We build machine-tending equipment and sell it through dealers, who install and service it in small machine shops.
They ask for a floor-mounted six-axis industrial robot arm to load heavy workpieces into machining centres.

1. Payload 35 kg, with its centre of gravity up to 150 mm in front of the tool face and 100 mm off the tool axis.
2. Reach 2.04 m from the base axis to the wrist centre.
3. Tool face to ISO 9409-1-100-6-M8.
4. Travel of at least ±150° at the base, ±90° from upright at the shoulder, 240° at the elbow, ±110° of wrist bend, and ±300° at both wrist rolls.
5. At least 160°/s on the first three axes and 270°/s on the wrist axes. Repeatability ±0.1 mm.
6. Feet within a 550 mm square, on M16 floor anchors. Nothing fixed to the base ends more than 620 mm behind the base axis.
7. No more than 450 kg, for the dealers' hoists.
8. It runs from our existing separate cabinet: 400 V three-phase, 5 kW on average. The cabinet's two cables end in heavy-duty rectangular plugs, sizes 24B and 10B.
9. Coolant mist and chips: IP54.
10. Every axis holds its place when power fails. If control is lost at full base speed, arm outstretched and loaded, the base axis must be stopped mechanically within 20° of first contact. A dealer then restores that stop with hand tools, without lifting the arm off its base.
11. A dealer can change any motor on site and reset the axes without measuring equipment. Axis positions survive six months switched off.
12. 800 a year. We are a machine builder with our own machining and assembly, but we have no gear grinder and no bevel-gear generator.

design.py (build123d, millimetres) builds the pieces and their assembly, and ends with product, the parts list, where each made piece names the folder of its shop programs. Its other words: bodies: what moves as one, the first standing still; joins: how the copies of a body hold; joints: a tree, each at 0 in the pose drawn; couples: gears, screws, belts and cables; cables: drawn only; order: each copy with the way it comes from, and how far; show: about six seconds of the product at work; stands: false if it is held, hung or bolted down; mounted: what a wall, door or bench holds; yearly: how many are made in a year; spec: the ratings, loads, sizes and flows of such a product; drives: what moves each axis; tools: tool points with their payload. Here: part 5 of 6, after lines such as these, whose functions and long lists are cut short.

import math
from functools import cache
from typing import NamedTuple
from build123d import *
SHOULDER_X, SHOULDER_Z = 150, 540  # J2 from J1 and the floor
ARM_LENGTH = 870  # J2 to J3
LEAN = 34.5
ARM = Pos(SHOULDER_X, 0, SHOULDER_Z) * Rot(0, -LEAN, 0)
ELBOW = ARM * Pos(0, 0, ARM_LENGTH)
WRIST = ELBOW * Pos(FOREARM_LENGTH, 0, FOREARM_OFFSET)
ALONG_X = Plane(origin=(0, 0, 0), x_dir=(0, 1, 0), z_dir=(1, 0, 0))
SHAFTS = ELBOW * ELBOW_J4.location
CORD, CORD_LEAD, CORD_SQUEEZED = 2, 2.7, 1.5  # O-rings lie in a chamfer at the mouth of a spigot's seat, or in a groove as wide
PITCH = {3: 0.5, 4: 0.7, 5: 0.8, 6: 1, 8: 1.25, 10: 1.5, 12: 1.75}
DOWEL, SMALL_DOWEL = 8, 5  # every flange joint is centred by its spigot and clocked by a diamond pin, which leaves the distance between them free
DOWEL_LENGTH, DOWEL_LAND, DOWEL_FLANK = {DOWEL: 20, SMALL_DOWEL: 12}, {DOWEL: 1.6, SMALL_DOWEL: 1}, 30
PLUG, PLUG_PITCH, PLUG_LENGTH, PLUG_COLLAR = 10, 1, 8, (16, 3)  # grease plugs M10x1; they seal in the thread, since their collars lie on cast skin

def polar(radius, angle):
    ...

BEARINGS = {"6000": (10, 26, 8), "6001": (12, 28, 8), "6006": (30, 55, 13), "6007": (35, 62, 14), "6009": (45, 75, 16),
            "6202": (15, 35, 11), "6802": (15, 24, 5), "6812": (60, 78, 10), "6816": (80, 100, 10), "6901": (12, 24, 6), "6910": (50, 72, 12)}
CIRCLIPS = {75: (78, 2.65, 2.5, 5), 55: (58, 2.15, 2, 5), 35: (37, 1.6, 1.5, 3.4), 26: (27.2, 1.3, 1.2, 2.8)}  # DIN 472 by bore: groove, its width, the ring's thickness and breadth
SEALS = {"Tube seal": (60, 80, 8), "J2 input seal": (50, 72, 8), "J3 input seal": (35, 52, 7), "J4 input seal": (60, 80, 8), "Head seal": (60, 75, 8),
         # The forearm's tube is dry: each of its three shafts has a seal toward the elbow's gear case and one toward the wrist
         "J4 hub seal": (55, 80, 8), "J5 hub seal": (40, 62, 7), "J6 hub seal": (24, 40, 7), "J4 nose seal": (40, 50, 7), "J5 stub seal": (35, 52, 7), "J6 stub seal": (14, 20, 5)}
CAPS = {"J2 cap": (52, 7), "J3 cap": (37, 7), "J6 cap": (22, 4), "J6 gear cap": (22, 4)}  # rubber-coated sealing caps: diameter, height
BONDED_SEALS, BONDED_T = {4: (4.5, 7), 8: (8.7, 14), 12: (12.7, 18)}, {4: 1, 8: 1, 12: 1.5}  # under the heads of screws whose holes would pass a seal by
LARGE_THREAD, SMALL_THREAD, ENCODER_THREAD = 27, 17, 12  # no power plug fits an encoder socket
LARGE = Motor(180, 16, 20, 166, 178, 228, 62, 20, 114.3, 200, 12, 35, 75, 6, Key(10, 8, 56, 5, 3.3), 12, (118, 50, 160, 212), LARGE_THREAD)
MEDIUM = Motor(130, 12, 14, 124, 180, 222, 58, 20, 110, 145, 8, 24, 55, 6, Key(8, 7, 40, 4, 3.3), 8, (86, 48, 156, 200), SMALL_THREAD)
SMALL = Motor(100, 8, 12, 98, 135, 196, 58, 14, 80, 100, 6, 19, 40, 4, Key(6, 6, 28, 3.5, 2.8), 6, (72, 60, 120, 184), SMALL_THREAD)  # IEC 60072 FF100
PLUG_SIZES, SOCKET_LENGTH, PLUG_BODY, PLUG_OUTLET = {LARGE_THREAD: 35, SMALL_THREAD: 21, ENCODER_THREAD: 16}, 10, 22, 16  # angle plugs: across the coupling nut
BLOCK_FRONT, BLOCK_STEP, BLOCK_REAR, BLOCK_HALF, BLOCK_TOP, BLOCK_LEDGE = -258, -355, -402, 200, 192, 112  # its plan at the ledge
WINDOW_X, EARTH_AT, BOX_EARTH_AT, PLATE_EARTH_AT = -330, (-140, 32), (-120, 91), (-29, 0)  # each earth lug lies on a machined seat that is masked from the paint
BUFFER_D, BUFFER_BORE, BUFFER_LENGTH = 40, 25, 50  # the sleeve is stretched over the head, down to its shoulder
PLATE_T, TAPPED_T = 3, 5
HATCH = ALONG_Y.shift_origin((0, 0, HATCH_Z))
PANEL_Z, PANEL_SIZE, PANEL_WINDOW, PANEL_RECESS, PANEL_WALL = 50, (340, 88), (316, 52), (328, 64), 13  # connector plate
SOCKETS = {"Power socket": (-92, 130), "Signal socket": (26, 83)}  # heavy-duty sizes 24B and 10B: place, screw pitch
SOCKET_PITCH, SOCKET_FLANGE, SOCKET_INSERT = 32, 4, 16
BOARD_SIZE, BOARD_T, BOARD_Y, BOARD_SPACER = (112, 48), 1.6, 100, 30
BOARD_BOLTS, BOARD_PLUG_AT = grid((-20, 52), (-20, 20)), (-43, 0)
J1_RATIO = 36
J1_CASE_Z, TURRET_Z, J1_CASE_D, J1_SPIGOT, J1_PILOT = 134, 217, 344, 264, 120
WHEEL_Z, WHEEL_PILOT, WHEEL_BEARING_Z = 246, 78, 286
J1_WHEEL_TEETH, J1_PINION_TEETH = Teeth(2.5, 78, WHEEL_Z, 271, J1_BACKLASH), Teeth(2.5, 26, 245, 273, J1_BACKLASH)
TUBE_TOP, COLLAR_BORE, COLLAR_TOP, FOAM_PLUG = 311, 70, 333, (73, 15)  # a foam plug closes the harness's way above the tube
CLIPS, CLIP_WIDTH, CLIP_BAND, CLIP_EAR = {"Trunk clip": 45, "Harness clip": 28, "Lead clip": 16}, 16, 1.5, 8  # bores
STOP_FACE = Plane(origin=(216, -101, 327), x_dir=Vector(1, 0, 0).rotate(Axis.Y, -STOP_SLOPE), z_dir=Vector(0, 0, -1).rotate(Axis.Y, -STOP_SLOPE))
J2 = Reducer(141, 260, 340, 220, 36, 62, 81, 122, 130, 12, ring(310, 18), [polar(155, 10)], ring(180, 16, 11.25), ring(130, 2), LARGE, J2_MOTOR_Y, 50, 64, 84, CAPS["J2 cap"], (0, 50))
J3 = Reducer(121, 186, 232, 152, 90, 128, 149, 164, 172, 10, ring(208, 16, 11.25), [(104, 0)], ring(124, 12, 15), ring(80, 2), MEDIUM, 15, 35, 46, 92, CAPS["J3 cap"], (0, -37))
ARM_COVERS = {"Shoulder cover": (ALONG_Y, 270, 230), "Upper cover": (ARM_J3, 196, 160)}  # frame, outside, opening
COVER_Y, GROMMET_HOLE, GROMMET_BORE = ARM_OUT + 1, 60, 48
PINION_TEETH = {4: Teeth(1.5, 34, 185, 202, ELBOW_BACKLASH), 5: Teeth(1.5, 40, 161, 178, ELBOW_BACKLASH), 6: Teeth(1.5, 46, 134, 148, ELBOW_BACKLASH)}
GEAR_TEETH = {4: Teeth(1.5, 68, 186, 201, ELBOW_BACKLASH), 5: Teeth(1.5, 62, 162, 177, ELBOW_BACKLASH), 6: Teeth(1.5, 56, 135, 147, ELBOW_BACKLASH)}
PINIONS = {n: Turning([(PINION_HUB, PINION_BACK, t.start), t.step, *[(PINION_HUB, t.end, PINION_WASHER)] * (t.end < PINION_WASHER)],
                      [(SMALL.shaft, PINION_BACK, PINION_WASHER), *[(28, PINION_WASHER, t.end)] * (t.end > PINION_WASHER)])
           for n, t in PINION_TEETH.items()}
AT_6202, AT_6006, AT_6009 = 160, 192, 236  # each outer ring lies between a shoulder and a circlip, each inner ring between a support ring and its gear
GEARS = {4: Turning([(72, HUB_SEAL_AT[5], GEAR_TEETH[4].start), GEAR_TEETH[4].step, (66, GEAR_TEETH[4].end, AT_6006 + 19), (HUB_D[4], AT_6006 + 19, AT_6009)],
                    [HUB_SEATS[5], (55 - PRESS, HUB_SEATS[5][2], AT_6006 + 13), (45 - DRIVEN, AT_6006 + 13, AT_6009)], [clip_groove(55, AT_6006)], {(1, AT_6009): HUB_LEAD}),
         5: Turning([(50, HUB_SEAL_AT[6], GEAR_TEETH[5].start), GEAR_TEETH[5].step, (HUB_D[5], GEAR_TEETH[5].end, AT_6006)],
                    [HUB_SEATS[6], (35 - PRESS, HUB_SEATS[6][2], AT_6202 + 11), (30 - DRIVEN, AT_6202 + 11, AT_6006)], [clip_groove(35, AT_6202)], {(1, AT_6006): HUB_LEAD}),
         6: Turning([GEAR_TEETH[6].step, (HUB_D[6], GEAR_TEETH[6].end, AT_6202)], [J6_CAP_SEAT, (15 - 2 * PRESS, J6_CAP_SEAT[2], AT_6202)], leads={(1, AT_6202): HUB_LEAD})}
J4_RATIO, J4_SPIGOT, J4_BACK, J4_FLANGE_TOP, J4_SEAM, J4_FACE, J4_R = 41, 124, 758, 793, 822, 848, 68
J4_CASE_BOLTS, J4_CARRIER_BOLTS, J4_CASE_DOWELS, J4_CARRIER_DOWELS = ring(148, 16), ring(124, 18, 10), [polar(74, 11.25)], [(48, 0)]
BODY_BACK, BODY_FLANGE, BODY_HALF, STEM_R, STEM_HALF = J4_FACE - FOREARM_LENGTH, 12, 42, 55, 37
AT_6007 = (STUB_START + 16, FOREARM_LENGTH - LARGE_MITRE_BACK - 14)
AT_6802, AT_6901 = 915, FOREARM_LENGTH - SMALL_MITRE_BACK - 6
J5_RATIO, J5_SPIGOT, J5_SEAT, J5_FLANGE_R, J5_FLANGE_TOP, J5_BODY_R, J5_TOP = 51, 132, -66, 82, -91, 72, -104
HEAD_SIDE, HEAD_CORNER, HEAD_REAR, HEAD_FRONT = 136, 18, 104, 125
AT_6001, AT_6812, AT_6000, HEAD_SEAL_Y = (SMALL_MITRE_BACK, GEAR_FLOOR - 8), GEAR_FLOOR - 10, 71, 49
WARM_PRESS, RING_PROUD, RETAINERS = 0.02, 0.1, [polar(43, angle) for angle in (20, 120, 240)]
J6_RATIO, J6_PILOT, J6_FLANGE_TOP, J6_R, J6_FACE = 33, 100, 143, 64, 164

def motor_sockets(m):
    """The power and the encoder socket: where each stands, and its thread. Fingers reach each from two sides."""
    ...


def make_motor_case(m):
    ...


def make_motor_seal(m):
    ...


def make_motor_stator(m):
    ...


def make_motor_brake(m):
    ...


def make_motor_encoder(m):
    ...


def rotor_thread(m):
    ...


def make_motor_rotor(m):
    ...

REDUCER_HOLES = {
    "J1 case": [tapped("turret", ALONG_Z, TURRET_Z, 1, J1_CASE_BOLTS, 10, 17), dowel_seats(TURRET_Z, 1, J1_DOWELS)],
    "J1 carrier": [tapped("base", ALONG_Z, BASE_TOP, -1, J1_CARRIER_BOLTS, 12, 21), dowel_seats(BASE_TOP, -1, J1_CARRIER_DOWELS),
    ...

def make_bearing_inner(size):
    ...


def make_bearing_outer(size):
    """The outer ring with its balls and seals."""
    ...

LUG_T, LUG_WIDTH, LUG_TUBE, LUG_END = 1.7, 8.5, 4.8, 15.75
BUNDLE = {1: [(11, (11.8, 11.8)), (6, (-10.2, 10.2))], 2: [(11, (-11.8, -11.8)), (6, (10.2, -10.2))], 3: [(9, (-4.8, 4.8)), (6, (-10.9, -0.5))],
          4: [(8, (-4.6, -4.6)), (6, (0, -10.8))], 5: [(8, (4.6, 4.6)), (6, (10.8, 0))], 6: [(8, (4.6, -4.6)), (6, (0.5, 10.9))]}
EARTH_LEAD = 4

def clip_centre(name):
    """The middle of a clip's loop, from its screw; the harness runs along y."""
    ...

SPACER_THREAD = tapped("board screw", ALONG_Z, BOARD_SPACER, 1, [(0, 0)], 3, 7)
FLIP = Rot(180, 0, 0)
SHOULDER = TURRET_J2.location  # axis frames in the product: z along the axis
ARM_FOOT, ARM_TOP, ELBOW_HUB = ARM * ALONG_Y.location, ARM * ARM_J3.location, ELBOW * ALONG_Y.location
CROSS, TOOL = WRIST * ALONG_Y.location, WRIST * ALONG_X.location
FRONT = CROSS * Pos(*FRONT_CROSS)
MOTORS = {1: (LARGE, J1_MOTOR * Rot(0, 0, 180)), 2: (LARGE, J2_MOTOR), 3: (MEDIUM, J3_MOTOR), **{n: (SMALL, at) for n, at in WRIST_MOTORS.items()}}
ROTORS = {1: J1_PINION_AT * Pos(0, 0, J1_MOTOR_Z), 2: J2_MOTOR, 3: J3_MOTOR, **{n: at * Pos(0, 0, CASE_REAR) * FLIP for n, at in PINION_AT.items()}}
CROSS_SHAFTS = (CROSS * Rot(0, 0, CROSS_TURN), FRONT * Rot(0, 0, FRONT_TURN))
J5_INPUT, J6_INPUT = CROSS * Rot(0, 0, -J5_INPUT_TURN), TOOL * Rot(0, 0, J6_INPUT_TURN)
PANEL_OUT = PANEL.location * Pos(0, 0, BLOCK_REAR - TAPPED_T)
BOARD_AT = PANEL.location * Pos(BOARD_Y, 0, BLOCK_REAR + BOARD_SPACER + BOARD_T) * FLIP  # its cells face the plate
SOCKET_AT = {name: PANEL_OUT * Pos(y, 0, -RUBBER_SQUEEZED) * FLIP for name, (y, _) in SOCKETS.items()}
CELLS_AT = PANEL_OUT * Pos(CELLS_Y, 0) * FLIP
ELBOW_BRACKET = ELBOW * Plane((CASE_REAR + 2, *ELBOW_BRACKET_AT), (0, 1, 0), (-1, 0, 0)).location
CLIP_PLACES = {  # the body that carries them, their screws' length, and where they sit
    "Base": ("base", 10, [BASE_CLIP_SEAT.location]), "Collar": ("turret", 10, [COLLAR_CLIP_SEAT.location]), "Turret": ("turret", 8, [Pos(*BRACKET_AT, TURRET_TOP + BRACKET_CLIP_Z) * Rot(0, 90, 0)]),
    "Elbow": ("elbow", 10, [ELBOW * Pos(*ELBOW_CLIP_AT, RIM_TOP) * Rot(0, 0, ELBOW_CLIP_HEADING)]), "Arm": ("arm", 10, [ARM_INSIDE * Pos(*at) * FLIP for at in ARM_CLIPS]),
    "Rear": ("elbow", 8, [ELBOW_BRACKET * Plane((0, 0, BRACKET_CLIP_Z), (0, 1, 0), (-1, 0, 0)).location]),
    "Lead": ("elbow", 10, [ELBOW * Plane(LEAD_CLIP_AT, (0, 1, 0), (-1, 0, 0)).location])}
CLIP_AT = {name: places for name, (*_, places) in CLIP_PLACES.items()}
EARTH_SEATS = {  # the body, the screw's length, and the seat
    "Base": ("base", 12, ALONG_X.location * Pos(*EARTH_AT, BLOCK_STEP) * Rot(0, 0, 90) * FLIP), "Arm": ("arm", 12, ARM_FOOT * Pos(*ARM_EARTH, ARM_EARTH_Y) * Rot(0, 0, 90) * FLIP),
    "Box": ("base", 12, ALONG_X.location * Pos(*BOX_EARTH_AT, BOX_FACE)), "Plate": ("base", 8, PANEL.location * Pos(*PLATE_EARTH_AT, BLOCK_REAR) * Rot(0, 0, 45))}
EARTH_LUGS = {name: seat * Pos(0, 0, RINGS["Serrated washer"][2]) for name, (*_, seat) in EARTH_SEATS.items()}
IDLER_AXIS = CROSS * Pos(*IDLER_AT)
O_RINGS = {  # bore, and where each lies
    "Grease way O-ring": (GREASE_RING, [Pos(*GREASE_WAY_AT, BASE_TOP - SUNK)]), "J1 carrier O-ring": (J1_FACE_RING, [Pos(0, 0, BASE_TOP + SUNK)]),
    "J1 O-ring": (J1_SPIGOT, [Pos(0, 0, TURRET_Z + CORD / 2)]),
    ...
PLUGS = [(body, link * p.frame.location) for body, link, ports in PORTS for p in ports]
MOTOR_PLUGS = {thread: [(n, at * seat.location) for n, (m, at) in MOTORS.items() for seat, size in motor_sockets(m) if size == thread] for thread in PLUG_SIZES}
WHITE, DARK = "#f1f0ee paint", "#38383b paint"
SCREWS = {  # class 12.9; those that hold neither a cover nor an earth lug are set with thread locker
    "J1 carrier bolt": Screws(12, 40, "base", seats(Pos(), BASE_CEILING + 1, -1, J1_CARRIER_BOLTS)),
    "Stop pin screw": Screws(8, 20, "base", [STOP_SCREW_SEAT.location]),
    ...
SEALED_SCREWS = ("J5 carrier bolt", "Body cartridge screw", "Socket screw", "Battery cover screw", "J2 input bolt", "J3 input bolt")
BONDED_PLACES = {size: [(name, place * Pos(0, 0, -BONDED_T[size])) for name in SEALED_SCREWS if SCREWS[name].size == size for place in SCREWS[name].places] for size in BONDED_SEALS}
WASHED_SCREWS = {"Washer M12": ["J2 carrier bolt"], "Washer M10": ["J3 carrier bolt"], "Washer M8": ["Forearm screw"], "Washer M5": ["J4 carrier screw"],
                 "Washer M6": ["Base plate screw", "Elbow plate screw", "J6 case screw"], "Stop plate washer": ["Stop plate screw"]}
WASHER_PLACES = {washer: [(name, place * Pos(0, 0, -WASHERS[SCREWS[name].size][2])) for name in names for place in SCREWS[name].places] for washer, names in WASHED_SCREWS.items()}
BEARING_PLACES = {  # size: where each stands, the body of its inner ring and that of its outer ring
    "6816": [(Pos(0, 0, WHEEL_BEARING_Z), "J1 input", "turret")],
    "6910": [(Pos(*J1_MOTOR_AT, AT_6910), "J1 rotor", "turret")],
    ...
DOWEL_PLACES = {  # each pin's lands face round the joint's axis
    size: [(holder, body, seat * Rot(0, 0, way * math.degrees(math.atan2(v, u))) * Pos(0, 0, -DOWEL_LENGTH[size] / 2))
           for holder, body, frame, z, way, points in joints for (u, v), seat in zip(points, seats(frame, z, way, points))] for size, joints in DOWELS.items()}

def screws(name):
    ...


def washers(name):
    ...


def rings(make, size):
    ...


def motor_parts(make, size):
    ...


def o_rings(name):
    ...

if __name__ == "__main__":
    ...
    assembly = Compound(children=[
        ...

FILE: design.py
        *motor_parts(make_motor_seal, MEDIUM),  # Medium motor seal
        *motor_parts(make_motor_case, SMALL),  # Small motor case
        *motor_parts(make_motor_stator, SMALL),  # Small motor stator
        *motor_parts(make_motor_rotor, SMALL),  # Small motor rotor
        *motor_parts(make_motor_brake, SMALL),  # Small motor brake
        *motor_parts(make_motor_encoder, SMALL),  # Small motor encoder
        *motor_parts(make_motor_seal, SMALL),  # Small motor seal
        *rings(make_bearing_inner, "6816"),  # Bearing 6816 inner
        *rings(make_bearing_outer, "6816"),  # Bearing 6816 outer
        *rings(make_bearing_inner, "6910"),  # Bearing 6910 inner
        *rings(make_bearing_outer, "6910"),  # Bearing 6910 outer
        *rings(make_bearing_inner, "6009"),  # Bearing 6009 inner
        *rings(make_bearing_outer, "6009"),  # Bearing 6009 outer
        *rings(make_bearing_inner, "6006"),  # Bearing 6006 inner
        *rings(make_bearing_outer, "6006"),  # Bearing 6006 outer
        *rings(make_bearing_inner, "6202"),  # Bearing 6202 inner
        *rings(make_bearing_outer, "6202"),  # Bearing 6202 outer
        *rings(make_bearing_inner, "6007"),  # Bearing 6007 inner
        *rings(make_bearing_outer, "6007"),  # Bearing 6007 outer
        *rings(make_bearing_inner, "6802"),  # Bearing 6802 inner
        *rings(make_bearing_outer, "6802"),  # Bearing 6802 outer
        *rings(make_bearing_inner, "6901"),  # Bearing 6901 inner
        *rings(make_bearing_outer, "6901"),  # Bearing 6901 outer
        *rings(make_bearing_inner, "6001"),  # Bearing 6001 inner
        *rings(make_bearing_outer, "6001"),  # Bearing 6001 outer
        *rings(make_bearing_inner, "6812"),  # Bearing 6812 inner
        *rings(make_bearing_outer, "6812"),  # Bearing 6812 outer
        *rings(make_bearing_inner, "6000"),  # Bearing 6000 inner
        *rings(make_bearing_outer, "6000"),  # Bearing 6000 outer
        *o_rings("Grease way O-ring"),  # Grease way O-ring
        *o_rings("J1 carrier O-ring"),  # J1 carrier O-ring
        *o_rings("J1 O-ring"),  # J1 O-ring
        *o_rings("J1 motor O-ring"),  # J1 motor O-ring
        *o_rings("J2 O-ring"),  # J2 O-ring
        *o_rings("J3 O-ring"),  # J3 O-ring
        *o_rings("Wrist motor O-ring"),  # Wrist motor O-ring
        *o_rings("Root O-ring"),  # Root O-ring
        *o_rings("J4 O-ring"),  # J4 O-ring
        *o_rings("J4 carrier O-ring"),  # J4 carrier O-ring
        *o_rings("J5 O-ring"),  # J5 O-ring
        *o_rings("J5 carrier O-ring"),  # J5 carrier O-ring
        *o_rings("Cover O-ring"),  # Cover O-ring
        *o_rings("Cartridge O-ring"),  # Cartridge O-ring
        *o_rings("J6 O-ring"),  # J6 O-ring
        *screws("J1 carrier bolt"),  # J1 carrier bolt
        *screws("Stop pin screw"),  # Stop pin screw
        *screws("Floor cover screw"),  # Floor cover screw
        *screws("Base plate screw"),  # Base plate screw
        *screws("Box screw"),  # Box screw
        *screws("Connector plate screw"),  # Connector plate screw
        *screws("Battery cover screw"),  # Battery cover screw
        *screws("Socket screw"),  # Socket screw
        *screws("Board screw"),  # Board screw
        *screws("Wheel screw"),  # Wheel screw
        *screws("Turret bolt"),  # Turret bolt
        *screws("Dog screw"),  # Dog screw
        *screws("Trip screw"),  # Trip screw
        *screws("Bracket screw"),  # Bracket screw
        *screws("J2 input bolt"),  # J2 input bolt
        *screws("J3 input bolt"),  # J3 input bolt
        *screws("Accessory screw"),  # Accessory screw
        *screws("Stop plate screw"),  # Stop plate screw
        *screws("J1 motor screw"),  # J1 motor screw
        *screws("J1 end screw"),  # J1 end screw
        *screws("J2 case bolt"),  # J2 case bolt
        *screws("J2 motor screw"),  # J2 motor screw
        *screws("J2 carrier bolt"),  # J2 carrier bolt
        *screws("J3 carrier bolt"),  # J3 carrier bolt
        *screws("Arm cover screw"),  # Arm cover screw
        *screws("J3 case bolt"),  # J3 case bolt
        *screws("J3 motor screw"),  # J3 motor screw
        *screws("Elbow plate screw"),  # Elbow plate screw
        *screws("Wrist motor screw"),  # Wrist motor screw
        *screws("Forearm screw"),  # Forearm screw
        *screws("J4 case screw"),  # J4 case screw
        *screws("J4 carrier screw"),  # J4 carrier screw
        *screws("J5 carrier bolt"),  # J5 carrier bolt
        *screws("Body cartridge screw"),  # Body cartridge screw
        *screws("Head cartridge screw"),  # Head cartridge screw
        *screws("Retaining screw"),  # Retaining screw
        *screws("J5 case screw"),  # J5 case screw
        *screws("Round cover screw"),  # Round cover screw
        *screws("Gear cover screw"),  # Gear cover screw
        *screws("J6 case screw"),  # J6 case screw
        *screws("Flange screw"),  # Flange screw
        *screws("J4 end screw"),  # J4 end screw
        *screws("J5 end screw"),  # J5 end screw
        *screws("J6 end screw"),  # J6 end screw
        *screws("Base clip screw"),  # Base clip screw
        *screws("Collar clip screw"),  # Collar clip screw
        *screws("Turret clip screw"),  # Turret clip screw
        *screws("Elbow clip screw"),  # Elbow clip screw
        *screws("Arm clip screw"),  # Arm clip screw
        *screws("Base earth screw"),  # Base earth screw
        *screws("Arm earth screw"),  # Arm earth screw
        *screws("Box earth screw"),  # Box earth screw
        *screws("Plate earth screw"),  # Plate earth screw
        *screws("Rear clip screw"),  # Rear clip screw
        *screws("Lead clip screw"),  # Lead clip screw
        *screws("Elbow bracket screw"),  # Elbow bracket screw
        *screws("Cross gear screw"),  # Cross gear screw
        *screws("Front gear screw"),  # Front gear screw
        *washers("Washer M5"),  # Washer M5
        *washers("Washer M6"),  # Washer M6
        *washers("Washer M8"),  # Washer M8
        *washers("Washer M10"),  # Washer M10
        *washers("Washer M12"),  # Washer M12
        *washers("Stop plate washer"),  # Stop plate washer
    ])


# ---------------------------------------------------------------- the product
def copies(name, count):
    return [f"{name}-{k + 1}" for k in range(count)]


def one(*names):
    return [name if name[-1].isdigit() and "-" in name else f"{name}-1" for name in names]


def point(frame, at=(0, 0, 0)):
    return list((frame * Pos(*at)).position)


def direction(frame, along=(0, 0, 1)):
    return list((frame * Pos(*along)).position - frame.position)


def made(name, material, finish):
    return {name: {"folder": name.lower().replace(" ", "_"), "material": material, "finish": finish}}


def bought(name, sold_as, grams, material="steel", finish="steel", threads=()):
    return {name: {"bought": sold_as, "grams": grams, "material": material, "finish": finish, **({"threads": list(threads)} if threads else {})}}


def thread(male, d, pitch, frame, start, end, at=(0, 0)):
    return {"male": male, "d": d, "pitch": pitch, "from": point(frame, (*at, start)), "to": point(frame, (*at, end))}


def tapped_in(features):
    return [thread(False, f.tap, f.pitch, f.frame.location, f.z, f.z - f.way * f.thread, at) for f in features if f.tap for at in f.points]


IRON, ALLOY, GEAR_STEEL, SHAFT_STEEL, SHEET = "ductile iron", "aluminium A356", "case-hardening steel 16MnCr5", "steel C45", "aluminium 5052-H32"
FITTED = "with 24 V brake, absolute encoder, thermal protector and FKM shaft oil seal"
MOTOR_SIZES = {"Large": (LARGE, f"AC servo motor 5 kW 400 V 23.9 N m, 1.3 N m/A, up to 4500 rpm, 180 flange, {FITTED}", 19000),
               "Medium": (MEDIUM, f"AC servo motor 2.2 kW 400 V 10.5 N m, 1.4 N m/A, up to 4500 rpm, 130 flange, {FITTED}", 9500),
               "Small": (SMALL, f"AC servo motor 1 kW 400 V 3.2 N m, 1.05 N m/A, up to 5000 rpm, 100 flange, {FITTED}", 4500)}
MOTOR_SHARES = {"case": (0.249, "aluminium", DARK), "stator": (0.4, "steel", "copper"), "rotor": (0.23, "steel", "steel"), "brake": (0.11, "steel", "zinc steel"),
                "encoder": (0.01, "plastic", "green plastic"), "seal": (0.001, "rubber FKM", "black rubber")}
REDUCERS = {  # what is bought, grams of case, carrier and input, finish of case and carrier
    "J1": (f"hollow cycloidal reducer {J1_RATIO} to 1, 1600 N m, with main bearings and seal", (19000, 23000, 2500), (WHITE, "blackened steel")),
    "J2": (f"cycloidal reducer {J2.ratio} to 1, 2450 N m, with main bearings and seal", (14000, 21000, 1400), ("blackened steel", "steel")),
    "J3": (f"cycloidal reducer {J3.ratio} to 1, 1000 N m, with main bearings and seal", (6500, 8500, 800), ("blackened steel", "steel")),
    "J4": (f"hollow cycloidal reducer {J4_RATIO} to 1, 245 N m, with main bearings and seal", (2400, 3400, 700), (WHITE, WHITE)),
    "J5": (f"cycloidal reducer {J5_RATIO} to 1, 245 N m, with main bearings and seal", (2600, 2900, 400), (WHITE, "steel")),
    "J6": (f"cycloidal reducer {J6_RATIO} to 1, 110 N m, with main bearings and seal", (1900, 1900, 130), (DARK, "blackened steel"))}
TIGHT_BEARINGS = ("6000", "6001", "6006", "6009", "6202", "6802", "6812", "6901")  # both rings are pressed, so they are bought with C3 play
BEARING_GRAMS = {"6000": 19, "6001": 22, "6006": 115, "6007": 155, "6009": 245, "6202": 45, "6802": 7, "6812": 105, "6816": 150, "6901": 11, "6910": 130}

DOWEL_NAMES, PLUG_NAMES = {DOWEL: "Dowel", SMALL_DOWEL: "Small dowel"}, {LARGE_THREAD: "Large plug", SMALL_THREAD: "Small plug", ENCODER_THREAD: "Encoder plug"}

PIECES = {
    **made("Base", IRON, WHITE), **made("Turret", IRON, WHITE),
    **{k: v for name in ("Connector box", "Lower arm", "Elbow", "Forearm", "Wrist body", "Wrist head") for k, v in made(name, ALLOY, WHITE).items()},
    **{k: v for name in ("J1 wheel", "J1 pinion", "J4 pinion", "J5 pinion", "J6 pinion", "J4 gear", "J5 gear", "J6 gear", "Head gear", "Idler") for k, v in made(name, GEAR_STEEL, "steel").items()},
    **{k: v for name in ("J4 shaft", "J5 shaft", "J6 shaft", "J5 stub", "J6 stub", "Cross shaft") for k, v in made(name, "alloy steel 42CrMo4", "steel").items()},
    **{k: v for name in ("Cartridge", "Idler pin", "Cable tube") for k, v in made(name, SHAFT_STEEL, "steel").items()},
    **{k: v for name in ("Shoulder cover", "Upper cover", "Gear cover", "Floor cover", "Battery cover") for k, v in made(name, SHEET, WHITE).items()},
    **{k: v for name in ("Connector plate", "Stop plate", "Harness bracket") for k, v in made(name, "mild steel S235", WHITE).items()},
    **{k: v for name in ("Battery gasket", "Gear gasket", "Box gasket", "Floor gasket") for k, v in made(name, "rubber NBR", "black rubber").items()},
    **made("Hatch gasket", "foam", "black rubber"), **made("Connector gasket", "foam", "black rubber"),  # closed-cell EPDM sponge, squeezed by a third
    **made("Base plate", SHEET, "#48484a paint"), **made("Elbow plate", SHEET, "#48484a paint"), **made("Stop dog", "alloy steel 42CrMo4", WHITE),
    **made("Stop pin", "alloy steel 42CrMo4", "blackened steel"),
    **made("Round cover", "aluminium 6061-T6", WHITE), **made("Tool flange", SHAFT_STEEL, "blackened steel"), **made("Battery board", "FR4", "green plastic"),
    **bought("Large mitre gear", "mitre gear module 2, 26 teeth, bore 24 with a blind keyway, hardened and lapped", 190),
    **bought("Small mitre gear", "mitre gear module 1.5, 20 teeth, bore 12 with keyway, hardened and lapped", 35),
    # The wrist's thin tubes take smaller keys than DIN 6885 gives for their diameters; the press fits carry the torque with them.
    **bought("Long key", "parallel key DIN6885 A 4 x 4 x 16, steel C45", 1.9, SHAFT_STEEL), **bought("Short key", "parallel key DIN6885 A 4 x 4 x 10, steel C45", 1.1, SHAFT_STEEL),
    **bought("J1 end washer", "shaft end washer 42 x 13.5 x 5", 49), **bought("End washer", "shaft end washer 25 x 6.6 x 3", 11),
    **bought("Gear washer", "shaft end washer 16 x 4.5 x 1.5", 2.2), **bought("Idler spacer", "ground spacer ring 10 x 14 x 3", 1.7),
    **bought("J4 support ring", "support ring DIN 988 S 45 x 55 x 3, hardened", 18), **bought("J5 support ring", "support ring DIN 988 S 30 x 42 x 2.5, hardened", 13),
    **bought("J6 support ring", "support ring DIN 988 S 15 x 21 x 1.5, hardened", 2),
    **bought("Large mitre shim", "shim ring DIN 988 25 x 35 x 0.5", 1.8), **bought("Small mitre shim", "shim ring DIN 988 12 x 18 x 0.5", 0.5), **bought("Stub shim", "shim ring DIN 988 50 x 62 x 0.5", 4),
    **bought("Retaining washer", "large washer ISO 7093, 4.3 x 12 x 1, 300 HV", 0.8),
    **bought("Serrated washer", "serrated lock washer DIN 6798 A 5.3, zinc plated", 0.3, "spring steel", "zinc steel"),
    **{washer: {"bought": f"ISO7089 M{SCREWS[name].size}", "finish": SCREWS[name].finish} for washer, (name, *_) in WASHED_SCREWS.items()},
    **{k: v for size, grams in ((DOWEL, 6.5), (SMALL_DOWEL, 1.5)) for k, v in bought(DOWEL_NAMES[size], f"diamond locating pin {size} x {DOWEL_LENGTH[size]}, shank m6, head f6, hardened", grams).items()},
    **bought("Grease plug", "blanking plug M10x1, thread coated with grease-proof sealant, hexagon socket 5", 8, finish=WHITE, threads=[thread(True, PLUG, PLUG_PITCH, Pos(), 0, -PLUG_LENGTH)]),
    **bought("Stop buffer", f"polyurethane tube spring {BUFFER_D} x {BUFFER_BORE} x {BUFFER_LENGTH}, 90 Shore A", 46, "TPU", "black rubber"),
    **bought("Breather", "pressure vent M10x1 with membrane and captive seal, hexagon 32", 14, "PA6", "white plastic", [thread(True, PLUG, PLUG_PITCH, Pos(), 0, -PLUG_LENGTH)]),
    **bought("Foam plug", "slit cable plug 73 x 15, closed-cell EPDM foam", 9, "foam", "black rubber"),
    **bought("Earth lug", "bare ring terminal 4 mm2, M5", 1.5, "copper", "tin"),
    **bought("Grommet", "rubber grommet, open, for a 60 mm hole, 3 mm panel", 12, "rubber NBR", "black rubber"),
    **bought("Power socket", "heavy-duty panel socket 24B, 500 V, 9 x 40 A and 24 x 16 A and earth, keyed", 380, "aluminium", "grey paint"),
    **bought("Signal socket", "heavy-duty panel socket 10B, 42 poles, 10 A, keyed", 220, "aluminium", "grey paint"),
    **bought("Power socket gasket", "flange gasket for a 24B housing, NBR", 3, "rubber NBR", "black rubber"),
    **bought("Signal socket gasket", "flange gasket for a 10B housing, NBR", 2, "rubber NBR", "black rubber"),
    **bought("Board spacer", "hexagon standoff M3 x 30, male-female, brass", 6, "brass", "brass", [thread(True, 3, PITCH[3], Pos(), 0, -TAPPED_T), *tapped_in([SPACER_THREAD])]),
    # Each plug's insert is turned to a key position of its axis, so a lead fits its own motor only.
    **bought("Large plug", "coded angle power plug M27, 6 poles, 630 V 40 A", 120, "zinc", DARK, [thread(False, LARGE_THREAD, 1, Pos(), 0, SOCKET_LENGTH + 1)]),
    **bought("Small plug", "coded angle power plug M17, 7 poles, 630 V 20 A", 45, "zinc", DARK, [thread(False, SMALL_THREAD, 1, Pos(), 0, SOCKET_LENGTH + 1)]),
    **bought("Encoder plug", "coded angle signal plug M12, 8 poles, 30 V 2 A, screened", 22, "zinc", DARK, [thread(False, ENCODER_THREAD, 1, Pos(), 0, SOCKET_LENGTH + 1)]),
    **{name: {"bought": f"{s.standard} M{s.size}x{s.length}", "finish": s.finish} for name, s in SCREWS.items()},
    **{name: {"bought": f"ORING {bore}x{CORD}", "material": "rubber NBR"} for name, (bore, _) in O_RINGS.items()},
}
for name, bore, grams in (("Circlip", 75, 19), ("J4 gear circlip", 55, 8.3), ("J5 gear circlip", 35, 3.5), ("Idler circlip", 26, 1.5)):
    groove, width, thickness, _ = CIRCLIPS[bore]
    PIECES |= bought(name, f"bore circlip DIN 472 {bore} x {thickness}, groove {groove} x {width}", grams, "spring steel", "blackened steel")
    PIECES[name]["flexible"] = True
PIECES["Lower arm"]["inside"] = "#262628 paint"  # the dark primer of the casting, which the top coat does not reach
for name, bore in CLIPS.items():
    PIECES |= bought(name, f"harness clip {bore} mm, plastic-coated steel band {CLIP_WIDTH} wide, M5", round(0.6 * bore), finish="black plastic")
for name, (d, height) in CAPS.items():
    PIECES |= bought(name, f"rubber-coated sealing cap {d} x {height}, nbr", round(0.057 * d * height), "rubber NBR", "black rubber")
for name, (d, outside, width) in SEALS.items():
    PIECES |= bought(name, f"rotary shaft seal {d} x {outside} x {width}, type A, fkm", round(0.06 * outside * width), "rubber FKM", "black rubber")
for size, (d, outside) in BONDED_SEALS.items():
    PIECES |= bought(f"Bonded seal M{size}", f"bonded seal M{size}, {d} x {outside} x {BONDED_T[size]}, nitrile", round(0.06 * size, 1), finish="zinc steel")
for size, (d, outside, width) in BEARINGS.items():
    for part, share in (("inner", 0.35), ("outer", 0.65)):
        PIECES |= bought(f"Bearing {size} {part}", f"deep groove ball bearing {size}-2RS{' C3' * (size in TIGHT_BEARINGS)}, {d} x {outside} x {width}", round(share * BEARING_GRAMS[size], 1), "bearing steel", "ground steel")
for name, (m, sold_as, grams) in MOTOR_SIZES.items():
    threads = {"case": [thread(True, d, 1, seat.location, 0, SOCKET_LENGTH) for seat, d in motor_sockets(m)], "rotor": tapped_in([rotor_thread(m)])}
    for part, (share, material, finish) in MOTOR_SHARES.items():
        PIECES |= bought(f"{name} motor {part}", sold_as, round(share * grams), material, finish, threads.get(part, ()))
for name, (sold_as, grams, finishes) in REDUCERS.items():
    for part, weight, finish in zip(("case", "carrier", "input"), grams, (*finishes, "steel")):
        PIECES |= bought(f"{name} {part}", sold_as, weight, finish=finish, threads=tapped_in(REDUCER_HOLES.get(f"{name} {part}", [])))

MOTOR_COPY = {1: ("Large", 1), 2: ("Large", 2), 3: ("Medium", 1), 4: ("Small", 1), 5: ("Small", 2), 6: ("Small", 3)}


def motor(n, *parts):
    return ["{0} motor {2}-{1}".format(*MOTOR_COPY[n], part) for part in parts or MOTOR_SHARES]


def reducer(n):
    return one(f"J{n} case", f"J{n} carrier", f"J{n} input")


def bearing(size, k=1):
    return [f"Bearing {size} inner-{k}", f"Bearing {size} outer-{k}"]


def seals_under(name):
    size = SCREWS[name].size
    return [f"Bonded seal M{size}-{k}" for k, (screw, _) in enumerate(BONDED_PLACES[size], 1) if screw == name]


def washers_under(name):
    return [f"{washer}-{k}" for washer, places in WASHER_PLACES.items() for k, (screw, _) in enumerate(places, 1) if screw == name]


DOWEL_COPIES = [(f"{DOWEL_NAMES[size]}-{k}", holder, body) for size, places in DOWEL_PLACES.items() for k, (holder, body, _) in enumerate(places, 1)]


def dowels_in(piece):
    return [copy for copy, holder, _ in DOWEL_COPIES if holder == piece]


def carrier_of(n):
    return "turret" if n < 3 else "elbow"


BODIES = {
    "base": one("Base"),
    "turret": one("Turret", "J1 case", "J1 O-ring", "J1 motor O-ring", "Tube seal", "Foam plug", "Stop dog", "Stop plate", "J2 case", "J2 O-ring", "J2 input seal",
                  "Trunk clip-2", "Harness bracket-1", "Harness clip-1"),
    "arm": one("Lower arm", "J2 carrier", "J3 carrier", "J2 cap", "J3 cap", "Shoulder cover", "Upper cover", "Harness clip-3", "Harness clip-4", "Earth lug-2", "Serrated washer-2", *copies("Grommet", 2)),
    "elbow": one("Elbow", "J3 case", "J3 O-ring", "J3 input seal", "Elbow plate", "Forearm", "Root O-ring", "Circlip", "J4 case", "J4 O-ring", "J4 input seal", "J4 hub seal",
                 "Harness bracket-2", "Harness clip-2", "Harness clip-5", "Lead clip", *copies("Wrist motor O-ring", 3)),
    "wrist": one("Wrist body", "J4 carrier", "J5 carrier", "Cartridge-1", "Stub shim", "J4 carrier O-ring", "J5 carrier O-ring", "Cartridge O-ring", "J4 nose seal", "J5 stub seal"),
    "head": one("Wrist head", "J5 case", "J5 O-ring", "Round cover", "Cover O-ring", "Head seal", "Cartridge-2", "Idler pin", "Idler spacer", "Gear cover", "Gear gasket", "J6 case", "J6 O-ring",
                *copies("Retaining washer", len(RETAINERS))),
    "flange": one("Tool flange", "J6 carrier", "J6 cap"),
    "J1 input": one("J1 input", "J1 wheel"),
    "J1 rotor": one("J1 pinion", "J1 end washer"), "J2 rotor": one("J2 input"), "J3 rotor": one("J3 input"),
    **{f"J{n} rotor": one(f"J{n} pinion", f"End washer-{n - 3}") for n in PINIONS},
    "J4 shaft": one("J4 shaft", "J4 gear", "J4 gear circlip", "J4 support ring", "Long key-1", "J4 input", "J5 hub seal"),
    "J5 shaft": one("J5 shaft", "J5 gear", "J5 gear circlip", "J5 support ring", "Long key-2", "J5 stub", "Short key-1", "Large mitre gear-1", "Large mitre shim-1", "J6 hub seal", "J6 stub seal"),
    "J6 shaft": one("J6 shaft", "J6 gear", "J6 support ring", "Long key-3", "J6 stub", "Short key-2", "Small mitre gear-1", "Small mitre shim-1", "J6 gear cap"),
    "J5 input": one("J5 input", "Large mitre gear-2", "Large mitre shim-2", "Short key-7"),
    "cross shaft": one("Cross shaft-1", "Small mitre gear-2", "Small mitre shim-2", "Head gear-1", "Gear washer-1", "Short key-3", "Short key-4"),
    "idler": one("Idler", "Idler circlip"),
    "front shaft": one("Cross shaft-2", "Small mitre gear-3", "Small mitre shim-3", "Head gear-2", "Gear washer-2", "Short key-5", "Short key-6"),
    "J6 input": one("J6 input", "Small mitre gear-4", "Small mitre shim-4", "Short key-8"),
}
for copy, _, body in DOWEL_COPIES:
    BODIES[body].append(copy)
for n in MOTORS:
    BODIES[carrier_of(n)] += motor(n, "case", "stator", "brake", "encoder", "seal")
    BODIES[f"J{n} rotor"] += motor(n, "rotor")
for name, s in SCREWS.items():
    BODIES[s.body] += copies(name, len(s.places)) + washers_under(name)
for name in SEALED_SCREWS:
    BODIES[SCREWS[name].body] += seals_under(name)
for size, places in BEARING_PLACES.items():
    for k, (_, *carriers) in enumerate(places, 1):
        for body, copy in zip(carriers, bearing(size, k)):
            BODIES[body].append(copy)
for k, (body, _) in enumerate(PLUGS, 1):
    BODIES[body].append(f"Grease plug-{k}")
PLUG_COPIES = [(f"{name}-{k}", n, place) for size, name in PLUG_NAMES.items() for k, (n, place) in enumerate(MOTOR_PLUGS[size], 1)]
for copy, n, _ in PLUG_COPIES:
    BODIES[carrier_of(n)].append(copy)

PRESSED = [  # seals and caps are sold with more interference than is drawn
    ("Cable tube", "J1 carrier"), ("J2 cap", "J2 carrier"), ("J3 cap", "J3 carrier"), ("J6 cap", "J6 carrier"), ("Tube seal", "Turret"), ("J2 input seal", "Turret"), ("J3 input seal", "Elbow"),
    ("J4 input seal", "Forearm"), ("Head seal", "Wrist head"), ("Idler pin", "Wrist head"), ("Foam plug", "Turret"),
    ("J4 hub seal", "Forearm"), ("J5 hub seal", "J4 gear"), ("J6 hub seal", "J5 gear"), ("J6 gear cap", "J6 gear"), ("J4 nose seal", "J4 carrier"), ("J5 stub seal", "J4 carrier"), ("J6 stub seal", "J5 stub"),
    ("Stop buffer", "Stop pin"), *[(copy, holder) for copy, holder, _ in DOWEL_COPIES],
    ("Bearing 6910 inner", "J1 pinion"), ("Bearing 6007 inner-1", "J5 stub"), ("Bearing 6007 inner-2", "J5 stub"),
    ("Bearing 6816 inner", "J1 wheel"), *[(f"J{n} gear", f"J{n} shaft") for n in GEARS], ("Large mitre gear-1", "J5 stub"), ("Large mitre gear-2", "J5 input"), ("Small mitre gear-1", "J6 stub"), ("Small mitre gear-4", "J6 input"),
    *[(gear, f"Cross shaft-{k}") for k in (1, 2) for gear in (f"Small mitre gear-{k + 1}", f"Head gear-{k}")],
    *[pair for size, k, shaft, housing in (
        ("6009", 1, "J4 shaft", "Forearm"), ("6006", 1, "J5 shaft", "J4 gear"), ("6202", 1, "J6 shaft", "J5 gear"),
        ("6802", 1, "J6 stub", "J5 stub"), ("6901", 1, "J6 stub", "Large mitre gear-1"),
        *[("6001", k, f"Cross shaft-{(k + 1) // 2}", f"Cartridge-{(k + 1) // 2}") for k in (1, 2, 3, 4)], ("6812", 1, "Cartridge-1", "Wrist head"), ("6000", 1, "Idler pin", "Idler"))
      for pair in zip(bearing(size, k), (shaft, housing))],
]


def hinge(name, on, moves, frame, limits=None):
    return {"name": name, "type": "hinge", "on": on, "moves": moves, "at": point(frame), "axis": direction(frame), **({"range": limits} if limits else {})}


def spindle(body, on, frame):
    return hinge(body, on, body, frame)


J2_RANGE, J3_RANGE = [LEAN - 100, LEAN + 100], [-85, 190]
JOINTS = [
    hinge("J1", "base", "turret", Pos(0, 0, J1_CASE_Z), [-170, 170]),
    hinge("J2", "turret", "arm", SHOULDER * Pos(0, 0, J2.seat), J2_RANGE),
    hinge("J3", "arm", "elbow", ELBOW_HUB * Pos(0, 0, J3.seat) * FLIP, J3_RANGE),
    hinge("J4", "elbow", "wrist", SHAFTS * Pos(0, 0, J4_SEAM), [-350, 350]),
    hinge("J5", "wrist", "head", CROSS, [-125, 125]),
    hinge("J6", "head", "flange", TOOL * Pos(0, 0, J6_FACE), [-360, 360]),
    spindle("J1 input", "turret", Pos(0, 0, WHEEL_Z)),
    *[spindle(f"J{n} rotor", carrier_of(n), at if n < 4 else at * FLIP) for n, at in ROTORS.items()],
    spindle("J4 shaft", "elbow", SHAFTS * Pos(0, 0, AT_6009)),
    spindle("J5 shaft", "wrist", SHAFTS * Pos(0, 0, AT_6007[1])), spindle("J6 shaft", "wrist", SHAFTS * Pos(0, 0, AT_6901)),
    spindle("J5 input", "wrist", CROSS * Pos(0, 0, J5_SEAT) * FLIP),
    spindle("cross shaft", "head", CROSS * Pos(0, 0, BODY_HALF)), spindle("idler", "head", IDLER_AXIS * Pos(0, 0, AT_6000)),
    spindle("front shaft", "head", FRONT * Pos(0, 0, BODY_HALF)), spindle("J6 input", "head", TOOL * Pos(0, 0, HEAD_FRONT)),
]


def reduces(follows, n, ratio, output):
    return {"follows": follows, "drive": f"J{n}", "ratio": ratio, "between": one(f"J{n} input", f"J{n} {output}"), "unit": True}


def gears(follows, drive, ratio, *between):
    return {"follows": follows, "drive": drive, "ratio": ratio, "between": one(*between)}


COUPLES = [
    reduces("J1 input", 1, J1_RATIO, "carrier"), reduces("J2 rotor", 2, J2.ratio, "carrier"), reduces("J3 rotor", 3, J3.ratio, "carrier"),
    reduces("J4 shaft", 4, J4_RATIO, "carrier"), reduces("J5 input", 5, J5_RATIO, "case"), reduces("J6 input", 6, J6_RATIO, "carrier"),
    gears("J1 rotor", "J1 input", -J1_WHEEL_TEETH.count / J1_PINION_TEETH.count, "J1 pinion", "J1 wheel"),
    gears("J5 shaft", "J5 input", 1, "Large mitre gear-1", "Large mitre gear-2"),
    gears("front shaft", "J6 input", -1, "Small mitre gear-3", "Small mitre gear-4"),
    gears("idler", "front shaft", -1, "Idler", "Head gear-2"), gears("cross shaft", "idler", -1, "Head gear-1", "Idler"),
    gears("J6 shaft", "cross shaft", 1, "Small mitre gear-1", "Small mitre gear-2"),
    *[gears(f"J{n} rotor", f"J{n} shaft", -GEAR_TEETH[n].count / PINION_TEETH[n].count, f"J{n} pinion", f"J{n} gear") for n in GEARS],
]
# Rated and peak torque in N m, and top speed. Motor torque times ratio, less 15% for losses, and the reducer's rating cover each torque.
# At top speed the motors run at 3330, 4230, 3730, 4240, 4870 and 3150 rpm against 262, 332, 316, 269, 309 and 200 V of back-EMF, and the J6 rod at 2590, two thirds of its whirling speed.
# The motors' kW are continuous; rated torque at top speed lies in their short-time range, and a swing lasts about a second.
RATINGS = {1: (1600, 4000, 185), 2: (2450, 5600, 180), 3: (1000, 2500, 185), 4: (160, 400, 310), 5: (160, 400, 370), 6: (80, 200, 470)}
TURNS_WITH = {5: {"with": "J4"}, 6: {"with": "J5"}}  # the concentric shafts pass the axes before theirs; the J6 motor turns with J4 as well
DRIVES = [{"joint": f"J{n}", "by": motor(n, "stator", "rotor"), "rated": rated, "peak": peak, "speed": speed, "brake": True, **TURNS_WITH.get(n, {})}
          for n, (rated, peak, speed) in RATINGS.items()]


def put(names, frame=Pos(), way=1, travel=150, along=(0, 0, 1)):
    """One step: the copies come along a frame's axis, from the side `way`."""
    names = [names] if isinstance(names, str) else names
    return {"put": [name if name[0] == "@" else one(name)[0] for name in names], "from": [way * v for v in direction(frame, along)], "travel": travel}


def drive_in(name, clear=15):
    s = SCREWS[name]
    return put(copies(name, len(s.places)), s.places[0], travel=s.length + clear)


def seal_and_drive(name, clear=15):
    return put(seals_under(name), SCREWS[name].places[0], travel=clear + 15), drive_in(name, clear)


def wash_and_drive(name):
    return put(washers_under(name), SCREWS[name].places[0], travel=20), drive_in(name)


def earth(name, travel):
    k = list(EARTH_SEATS).index(name) + 1
    return put(f"Serrated washer-{k}", EARTH_LUGS[name], travel=travel), put(f"Earth lug-{k}", EARTH_LUGS[name], travel=travel), drive_in(f"{name} earth screw", travel)


def group(name, first, *steps):
    return {"group": name, "steps": [{"put": one(*([first] if isinstance(first, str) else first))}, *steps]}


def lay_key(name, frame, sunk=False):
    """sunk: its seat lies in a hollow, so it comes along the shaft first."""
    return {"put": one(name), "path": [direction(frame, (2.6, 0, 0)), direction(frame, (0, 0, 40))]} if sunk else put(name, frame, travel=20, along=(1, 0, 0))


def shaft_unit(n, size, circlip, travel):
    """A wrist shaft goes in from behind with its bearing; after circlip and seal its gear is pressed on while the free end is backed up."""
    return (group(f"J{n} line", f"J{n} shaft", put(f"J{n} support ring", SHAFTS, -1, 60), put(bearing(size), SHAFTS, -1, 60), lay_key(f"Long key-{n - 3}", SHAFTS)),
            put(f"@J{n} line", SHAFTS, -1, travel), put(circlip, SHAFTS, -1, 50), put(f"J{n} hub seal", SHAFTS, -1, 80), put(f"J{n} gear", SHAFTS, -1))


def cross_unit(k):
    frame = CROSS_SHAFTS[k - 1]
    return group(f"cross unit {k}", f"Cartridge-{k}", put(bearing("6001", 2 * k - 1), frame, -1, 30), put(f"Cross shaft-{k}", frame, 1, 80), put(bearing("6001", 2 * k), frame, 1, 40),
                 put(f"Small mitre shim-{k + 1}", frame, -1, 30), lay_key(f"Short key-{2 * k + 1}", frame), put(f"Small mitre gear-{k + 1}", frame, -1, 30), lay_key(f"Short key-{2 * k + 2}", frame))


ORDER = [
    {"put": one("Base")},
    group("J1 unit", reducer(1), put("Cable tube", way=-1, travel=230), put(dowels_in("J1 case")), put(dowels_in("J1 carrier"), way=-1, travel=30),
          put("J1 carrier O-ring", way=-1, travel=30),  # grease holds it in its groove
          put("J1 O-ring"), put("J1 wheel"), drive_in("Wheel screw"), put(bearing("6816"))),
    put("Grease way O-ring", travel=20), put("@J1 unit"), drive_in("J1 carrier bolt"),
    put("Floor gasket", way=-1, travel=30), put("Floor cover", way=-1, travel=30), drive_in("Floor cover screw"), put("Stop pin", travel=200), drive_in("Stop pin screw", 200),
    put("Stop buffer"), put("Breather", travel=20),
    {"put": one("Trunk clip-1"), "path": [direction(CLIP_AT["Base"][0], (0, 0, 10)), [-150, 0, 0]]}, drive_in("Base clip screw", 170), *earth("Base", 60),
    group("turret", "Turret", put("Tube seal", way=-1), put("Stop dog", way=-1), drive_in("Dog screw"), drive_in("Trip screw"), put("Stop plate", STOP_FACE.location), *wash_and_drive("Stop plate screw")),
    put("@turret"), drive_in("Turret bolt"), put("Foam plug", travel=40), put("Trunk clip-2", CLIP_AT["Collar"][0], travel=60), drive_in("Collar clip screw", 60),
    group("bracket", "Harness bracket-1", put("Harness clip-1", CLIP_AT["Turret"][0], travel=40), drive_in("Turret clip screw")), put("@bracket", travel=450), drive_in("Bracket screw"),
    group("J1 pinion", "J1 pinion", put(bearing("6910"), travel=110)),
    group("J1 drive", motor(1), put("J1 motor O-ring", way=-1), put("@J1 pinion", way=-1), put("J1 end washer", way=-1), drive_in("J1 end screw")),
    put("@J1 drive", travel=500), drive_in("J1 motor screw"),
    group("J2 unit", reducer(2), put("J2 O-ring", SHOULDER, -1), put(dowels_in("J2 case"), SHOULDER, -1, 50), put(dowels_in("J2 carrier"), SHOULDER)),
    put("@J2 unit", SHOULDER), drive_in("J2 case bolt"), put("J2 input seal", SHOULDER, -1), put(motor(2), SHOULDER, -1, 250), drive_in("J2 motor screw"),
    *seal_and_drive("J2 input bolt", 60), put("J2 cap", SHOULDER, travel=30),
    group("lower arm", "Lower arm", put(["Harness clip-3", "Harness clip-4"], SHOULDER, -1, 140), drive_in("Arm clip screw", 140), *earth("Arm", 140)),
    put("@lower arm", SHOULDER), *wash_and_drive("J2 carrier bolt"),
    group("J3 unit", reducer(3), put("J3 O-ring", ELBOW_HUB, -1), put(dowels_in("J3 case"), ELBOW_HUB, -1, 50), put(dowels_in("J3 carrier"), ELBOW_HUB)),
    group("rear bracket", "Harness bracket-2", put("Harness clip-5", CLIP_AT["Rear"][0], travel=40), drive_in("Rear clip screw")),
    group("elbow", "Elbow", put("@J3 unit", ELBOW_HUB), drive_in("J3 case bolt"), put("J3 input seal", ELBOW_HUB, -1), put(motor(3), ELBOW_HUB, -1, 250), drive_in("J3 motor screw"),
          *seal_and_drive("J3 input bolt", 90), put("J3 cap", ELBOW_HUB, travel=30), put("Elbow plate", SHAFTS), *wash_and_drive("Elbow plate screw"), drive_in("Accessory screw"), put(dowels_in("Elbow"), SHAFTS, travel=20),
          put("@rear bracket", ELBOW_BRACKET), drive_in("Elbow bracket screw"), put("Harness clip-2", ELBOW, travel=40), drive_in("Elbow clip screw"),
          put("Lead clip", CLIP_AT["Lead"][0], travel=40), drive_in("Lead clip screw")),
    put("@elbow", ELBOW_HUB, -1), *wash_and_drive("J3 carrier bolt"),
    group("forearm", "Forearm", *shaft_unit(4, "6009", "Circlip", 560), *shaft_unit(5, "6006", "J4 gear circlip", 720), *shaft_unit(6, "6202", "J5 gear circlip", 780),
          put("J6 gear cap", SHAFTS, -1, 20), put("Root O-ring", SHAFTS, -1)),
    put("@forearm", SHAFTS), *wash_and_drive("Forearm screw"),
    group("J4 unit", reducer(4), put(dowels_in("J4 case"), SHAFTS, -1, 40), put(dowels_in("J4 carrier"), SHAFTS, travel=30), put("J4 nose seal", SHAFTS, travel=50), put("J5 stub seal", SHAFTS, travel=30)),
    put("J4 input seal", SHAFTS, travel=200), put("J4 O-ring", SHAFTS), put("@J4 unit", SHAFTS, travel=200), drive_in("J4 case screw"), put("J4 carrier O-ring", SHAFTS),
    group("J6 stub", "J6 stub", put(bearing("6802"), SHAFTS)),
    group("stubs", "J5 stub", put(bearing("6007", 1), SHAFTS, -1), put(bearing("6007", 2), SHAFTS), put("Large mitre shim-1", SHAFTS, travel=30), lay_key("Short key-1", SHAFTS),
          put("Large mitre gear-1", SHAFTS), put("J6 stub seal", SHAFTS, -1), put("@J6 stub", SHAFTS, -1), put(bearing("6901"), SHAFTS), put("Small mitre shim-1", SHAFTS, travel=30),
          lay_key("Short key-2", SHAFTS, sunk=True), put("Small mitre gear-1", SHAFTS)),
    group("wrist body", "Wrist body", put("@stubs", SHAFTS, -1, 170), put("Stub shim", SHAFTS, -1, 30)),
    put("@wrist body", SHAFTS),  # the motors are not yet in, so the shafts turn freely to find their splines
    *[{"put": [f"Washer M5-{k}" for k, (_, v) in enumerate(J4_CARRIER_BOLTS, 1) if way * v > 0], "path": [direction(WRIST, (2, 0, 0)), direction(WRIST, (0, 0, 90 * way))]} for way in (1, -1)],
    drive_in("J4 carrier screw", 200),
    *[step for n in PINIONS for step in (
        group(f"J{n} drive", motor(n), put(f"Wrist motor O-ring-{n - 3}", SHAFTS), put(f"J{n} pinion", SHAFTS), put(f"End washer-{n - 3}", SHAFTS), drive_in(f"J{n} end screw")), put(f"@J{n} drive", SHAFTS, -1, 350))],
    drive_in("Wrist motor screw"),
    # The head is hung on its support bearing first. The reducer's case floats in its seat and is screwed down last, where the bearings have put it.
    group("head", "Wrist head", put("Head seal", CROSS)), put("Cartridge O-ring", CROSS, travel=60), put("@head", TOOL, travel=200), cross_unit(1), put("@cross unit 1", CROSS), put(bearing("6812"), CROSS),
    put(copies("Retaining washer", len(RETAINERS)), CROSS, travel=30), drive_in("Retaining screw", 30),
    group("J5 unit", reducer(5), put("Large mitre shim-2", CROSS, travel=40), lay_key("Short key-7", J5_INPUT, sunk=True), put("Large mitre gear-2", CROSS), put("J5 O-ring", CROSS),
          put("J5 carrier O-ring", CROSS), put(dowels_in("J5 carrier") + dowels_in("J5 case"), CROSS, travel=50)),
    put("@J5 unit", CROSS, -1), *seal_and_drive("J5 carrier bolt"), *seal_and_drive("Body cartridge screw"), drive_in("J5 case screw"),
    put("Cover O-ring", CROSS, -1, 20), put("Round cover", CROSS, -1), drive_in("Round cover screw"),
    cross_unit(2), put("@cross unit 2", CROSS), drive_in("Head cartridge screw"),
    group("idler", "Idler", put(bearing("6000"), CROSS, travel=30), put("Idler circlip", CROSS, travel=20), put("Idler pin", CROSS, travel=40), put("Idler spacer", CROSS, -1, 30)),
    put("@idler", CROSS), put(copies("Head gear", 2), CROSS), put(copies("Gear washer", 2), CROSS, travel=20), drive_in("Cross gear screw"), drive_in("Front gear screw"),
    put("Gear gasket", CROSS), put("Gear cover", CROSS), drive_in("Gear cover screw"),
    group("J6 unit", reducer(6), put("Small mitre shim-4", TOOL, -1, 30), lay_key("Short key-8", J6_INPUT), put("Small mitre gear-4", TOOL, -1), put("J6 O-ring", TOOL, -1),
          put(dowels_in("J6 case"), TOOL, -1, 40), put("J6 cap", TOOL, travel=30)),
    group("tool flange", "Tool flange", put(dowels_in("Tool flange"), TOOL, -1, 30)),
    put("@J6 unit", TOOL), *wash_and_drive("J6 case screw"), put("@tool flange", TOOL), drive_in("Flange screw"),
    *[put(f"Grease plug-{k}", place, travel=130) for k, (body, place) in enumerate(PLUGS, 1) if body == "arm"],
    *[step for k, name in enumerate(ARM_COVERS, 1) for step in (group(name.lower(), name, put(f"Grommet-{k}", SHOULDER, travel=20)), put(f"@{name.lower()}", SHOULDER))], drive_in("Arm cover screw"),
    group("box", "Connector box", *earth("Box", 30)), put("Box gasket", ALONG_X.location, -1), put("@box", ALONG_X.location, -1), drive_in("Box screw"),
    group("connector plate", "Connector plate", put([f"{name} gasket" for name in SOCKETS], PANEL_OUT, -1), put(list(SOCKETS), PANEL_OUT, -1), *seal_and_drive("Socket screw"), *earth("Plate", 30),
          put(copies("Board spacer", 4), PANEL_OUT), put("Battery board", PANEL_OUT), drive_in("Board screw"),
          put("Battery gasket", CELLS_AT, travel=30), put("Battery cover", CELLS_AT, travel=30), *seal_and_drive("Battery cover screw")),
    put("Connector gasket", PANEL_OUT, -1, 200), put("@connector plate", PANEL_OUT, -1, 200), drive_in("Connector plate screw"),
    put("Hatch gasket", HATCH.location, -1), put("Base plate", HATCH.location, -1), *wash_and_drive("Base plate screw"),
    *[{"put": [copy], "path": [direction(place, (0, 0, 12)), direction(ELBOW, (0, 0, -110))]} if copy == "Small plug-1" else put(copy, place, travel=14) for copy, n, place in PLUG_COPIES],
    *[put(f"Grease plug-{k}", place, travel=14) for k, (body, place) in enumerate(PLUGS, 1) if body != "arm"],
]


# ---------------------------------------------------------------- harness
def station(body, link, at, along):
    """A place on the harness's way, and the way on from it."""
    return body, Plane(link * Plane(origin=at, z_dir=along).location)


def in_clips(name, size, along):
    """Into each clip and out of it."""
    body, _, places = CLIP_PLACES[name]
    return [station(body, place, Vector(clip_centre(size)) + Vector(along) * way * CLIP_WIDTH / 2, along) for place in places for way in (-1, 1)]


def on_floor(x, y, heading, z=48):
    return station("base", Pos(), (x, y, z), (*polar(1, heading), 0))


def laid(first, stations, twist=0):
    """Carries the bundle's lay, which is a frame's x, from the first frame through the stations, and spreads a twist evenly over the way."""
    frames = [first[1], *[frame for _, frame in stations]]
    steps = [(b.origin - a.origin).length for a, b in zip(frames, frames[1:])]
    run, last = [], first[1]
    for (body, frame), step in zip(stations, steps):
        across = last.x_dir - (last.z_dir + frame.z_dir) * last.x_dir.dot(frame.z_dir) / (1 + last.z_dir.dot(frame.z_dir))
        last = Plane(frame.origin, across.rotate(Axis((0, 0, 0), frame.z_dir), twist * step / sum(steps)), frame.z_dir)
        run.append((body, last))
    return run


# All leads are PUR-jacketed robot cable, rated for 180 degrees of twist a metre, and are greased where they pass the tube. Each axis twists them between two clips.
# J1: a loose turn round the drum gives 1.3 m from the base's clip to the collar's, 130 degrees a metre, and the slack that twisting takes up.
# J2 and J3: the bundle turns in the grommets on the axes. Its clips are tightened with the axis in the middle of its range, so it twists by half of the range each way:
# over 0.75 and 1 m, 135 and 140 degrees a metre. The loop at J3 passes the lower arm in the sector that the arm never sweeps, and stays 30 clear of it.
BEND, OUTER_BEND, LOOP_R = 44, 64, 138
HUB_IN = COVER_Y - 26  # inside an arm cover
HUB_ON = (HUB_IN + BEND, HUB_IN + BEND + 20)  # straight along the axis
HUB_OUT = HUB_ON[1] + OUTER_BEND
IN_COLLAR = ("turret", Plane(origin=(0, 0, COLLAR_TOP), x_dir=(0, 1, 0), z_dir=(0, 0, 1)))
J1_RUN = [*in_clips("Base", "Trunk clip", (0, -1, 0)), on_floor(-222, 80, 10, 54), on_floor(-104, 92, 22),
          *[on_floor(*polar(LOOP_R, angle), angle - 90) for angle in (90, 45, 0, -45, -90)], on_floor(-76, -114, 150), on_floor(-118, -56, 95), on_floor(-OUTER_BEND, 0, 0),
          station("base", Pos(), (0, 0, 112), (0, 0, 1)), station("turret", Pos(), (0, 0, TUBE_TOP), (0, 0, 1))]
THROUGH_BASE = [*laid(IN_COLLAR, J1_RUN[::-1])[::-1], *laid(IN_COLLAR, in_clips("Collar", "Trunk clip", (0, -1, 0)))]
TO_THE_BRACKET = laid(THROUGH_BASE[-1], [station("turret", Pos(), (-18, 52, 398), (-0.35, 0.93, 0.05)), *in_clips("Turret", "Harness clip", (0, 1, 0))])
ARM_CLIPPED = in_clips("Arm", "Harness clip", (0, 1, 0))
J2_RUN = laid(TO_THE_BRACKET[-1], [
    station("turret", Pos(), (5, 296, 398), (0.6, 0.55, 0.58)), station("turret", Pos(SHOULDER_X, 0, SHOULDER_Z) * Rot(0, 45, 0), (0, HUB_OUT, -OUTER_BEND), (0, 0, 1)),
    *[station("arm", ARM, (0, y, 0), (0, -1, 0)) for y in HUB_ON[::-1]], station("arm", ARM, (0, HUB_IN, BEND), (0, 0, 1)), ARM_CLIPPED[0]], sum(J2_RANGE) / 2)
UP_THE_ARM = laid(J2_RUN[-1], ARM_CLIPPED[1:])
ELBOW_CLIPPED = in_clips("Elbow", "Harness clip", (0, -1, 0))
J3_RUN = laid(UP_THE_ARM[-1], [
    station("arm", ARM, (0, HUB_IN, ARM_LENGTH - BEND), (0, 0, 1)), *[station("arm", ARM, (0, y, ARM_LENGTH), (0, 1, 0)) for y in HUB_ON],
    station("elbow", ELBOW * Rot(0, -15, 0), (0, HUB_OUT, OUTER_BEND), (0, 0, 1)), station("elbow", ELBOW, (25, 305, 245), (0.6, -0.2, 0.75)),
    station("elbow", ELBOW, (200, 255, 290), (0.5, -0.85, -0.1)), station("elbow", ELBOW, (185, 130, 294), (-0.7, -0.7, 0.1)), ELBOW_CLIPPED[0]], sum(J3_RANGE) / 2)
OVER_THE_ELBOW = laid(J3_RUN[-1], [ELBOW_CLIPPED[1], station("elbow", ELBOW, (76, 23, 295), (-0.87, -0.45, -0.2)), *in_clips("Rear", "Harness clip", (0, -1, 0)),
                                   station("elbow", ELBOW, (-24, 16, 292), (-1, 0.05, 0.05))])
TO_THE_ARM, TO_THE_ELBOW = TO_THE_BRACKET + J2_RUN[:-1], J2_RUN[-1:] + UP_THE_ARM + J3_RUN + OVER_THE_ELBOW
LEAD_CLIP = [(body, Plane(frame.origin, direction(CLIP_AT["Lead"][0], (1, 0, 0)), frame.z_dir)) for body, frame in in_clips("Lead", "Lead clip", (0, 1, 0))]
BRANCHES = {  # for each motor's power and encoder cable, the way from the bundle to the plug
    1: [[(-50, 24, 402), (-165, 24, 476), (-212, 0, 550)], [(-36, -8, 375), (-110, 6, 378), (-176, 4, 470), (-192, -40, 536)]],
    2: [[(22, -42, 402), (62, -118, 424)], [(24, -4, 398), (58, -66, 436), (92, -140, 440)]],
    3: [[(-105, 32, 262), (-122, 38, 130), (-92, -15, -66), (-55, -105, -76)], [(-112, 40, 262), (-130, 34, 130), (-90, -25, -58), (-48, -125, -76)]],
    4: [[(-66, 50, 290), (-90, 116, 272)], [(-78, 44, 274), (-99, 66, 222), (-95, 96, 186)]],
    5: [[(-76, 8, 284)], [(-80, 28, 276), (-96, 38, 238)]],
    6: [[(-88, 24, 266), (-100, 44, 212), (-94, 34, 166)], [(-96, 28, 280), (-108, 48, 200), (-96, 38, 122)]]}


def along(stations, offset=(0, 0)):
    return [[body, point(frame.location, (*offset, 0)), direction(frame.location)] for body, frame in stations]


def behind_socket(name, u, up=0):
    return ["base", point(SOCKET_AT[name], (u, -up, -SOCKET_INSERT)), [1, 0, 0]]


def cable(n, which):
    (d, offset), (m, at) = BUNDLE[n][which], MOTORS[n]
    seat, size = motor_sockets(m)[which]
    plug, body = at * seat.location, carrier_of(n)
    way = [Vector(point(ELBOW if n > 2 else Pos(), p)) for p in BRANCHES[n][which]]
    socket = behind_socket("Signal socket", 6.2 * (n - 5)) if which else behind_socket("Power socket", 14 * (n - 3))
    outlet, axis = Vector(point(plug, (0, 0, PLUG_OUTLET))), Vector(direction(plug))
    side = (way[-1] - outlet - axis * (way[-1] - outlet).dot(axis)).normalized()  # an angle plug is turned toward its cable
    end = outlet + side * (PLUG_SIZES[size] / 2 - 1.5)
    trunk = along(THROUGH_BASE + (TO_THE_ARM + TO_THE_ELBOW) * (n > 2), offset)
    clipped = along(LEAD_CLIP, (-4.6 if which else 3.1, 0)) * (n == 3)
    points = [Vector(trunk[-1][1]), *way[:2], *[Vector(at) for _, at, _ in clipped], *way[2:], end]
    branch = [[body, list(p), list((on - back).normalized())] for back, p, on in zip(points, points[1:], points[2:])]
    branch[2:2 + len(clipped)] = clipped
    return {"d": d, "finish": "black rubber", "through": [socket, *trunk, *branch, [body, list(end), list(-side)]]}


def into_lug(name):
    return [EARTH_SEATS[name][0], point(EARTH_LUGS[name], (LUG_END, 0, LUG_TUBE / 2)), direction(EARTH_LUGS[name], (-1, 0, 0))]


BATTERY_LEAD = {"d": 2, "finish": "black rubber", "through": [behind_socket("Signal socket", 22), ["base", point(BOARD_AT, (*BOARD_PLUG_AT, BOARD_T)), [1, 0, 0]]]}
EARTH_LEADS = [{"d": EARTH_LEAD, "finish": "black rubber", "through": through} for through in (
    [behind_socket("Power socket", -48, 13), ["base", [BLOCK_STEP - 19, EARTH_AT[0], PANEL_Z + 13], [1, 0, 0]], into_lug("Base")],
    [behind_socket("Power socket", -40), *along(THROUGH_BASE + TO_THE_ARM), into_lug("Arm")],
    [behind_socket("Power socket", 14, 13), ["base", [-360, -84, 78], [0.5, -0.5, 0.7]], into_lug("Box")],
    [behind_socket("Power socket", 48, 13), ["base", [-368, -26, 68], [0, 1, 0.1]], ["base", [-384, -9, 70], [-1, 0, 0]], into_lug("Plate")])]
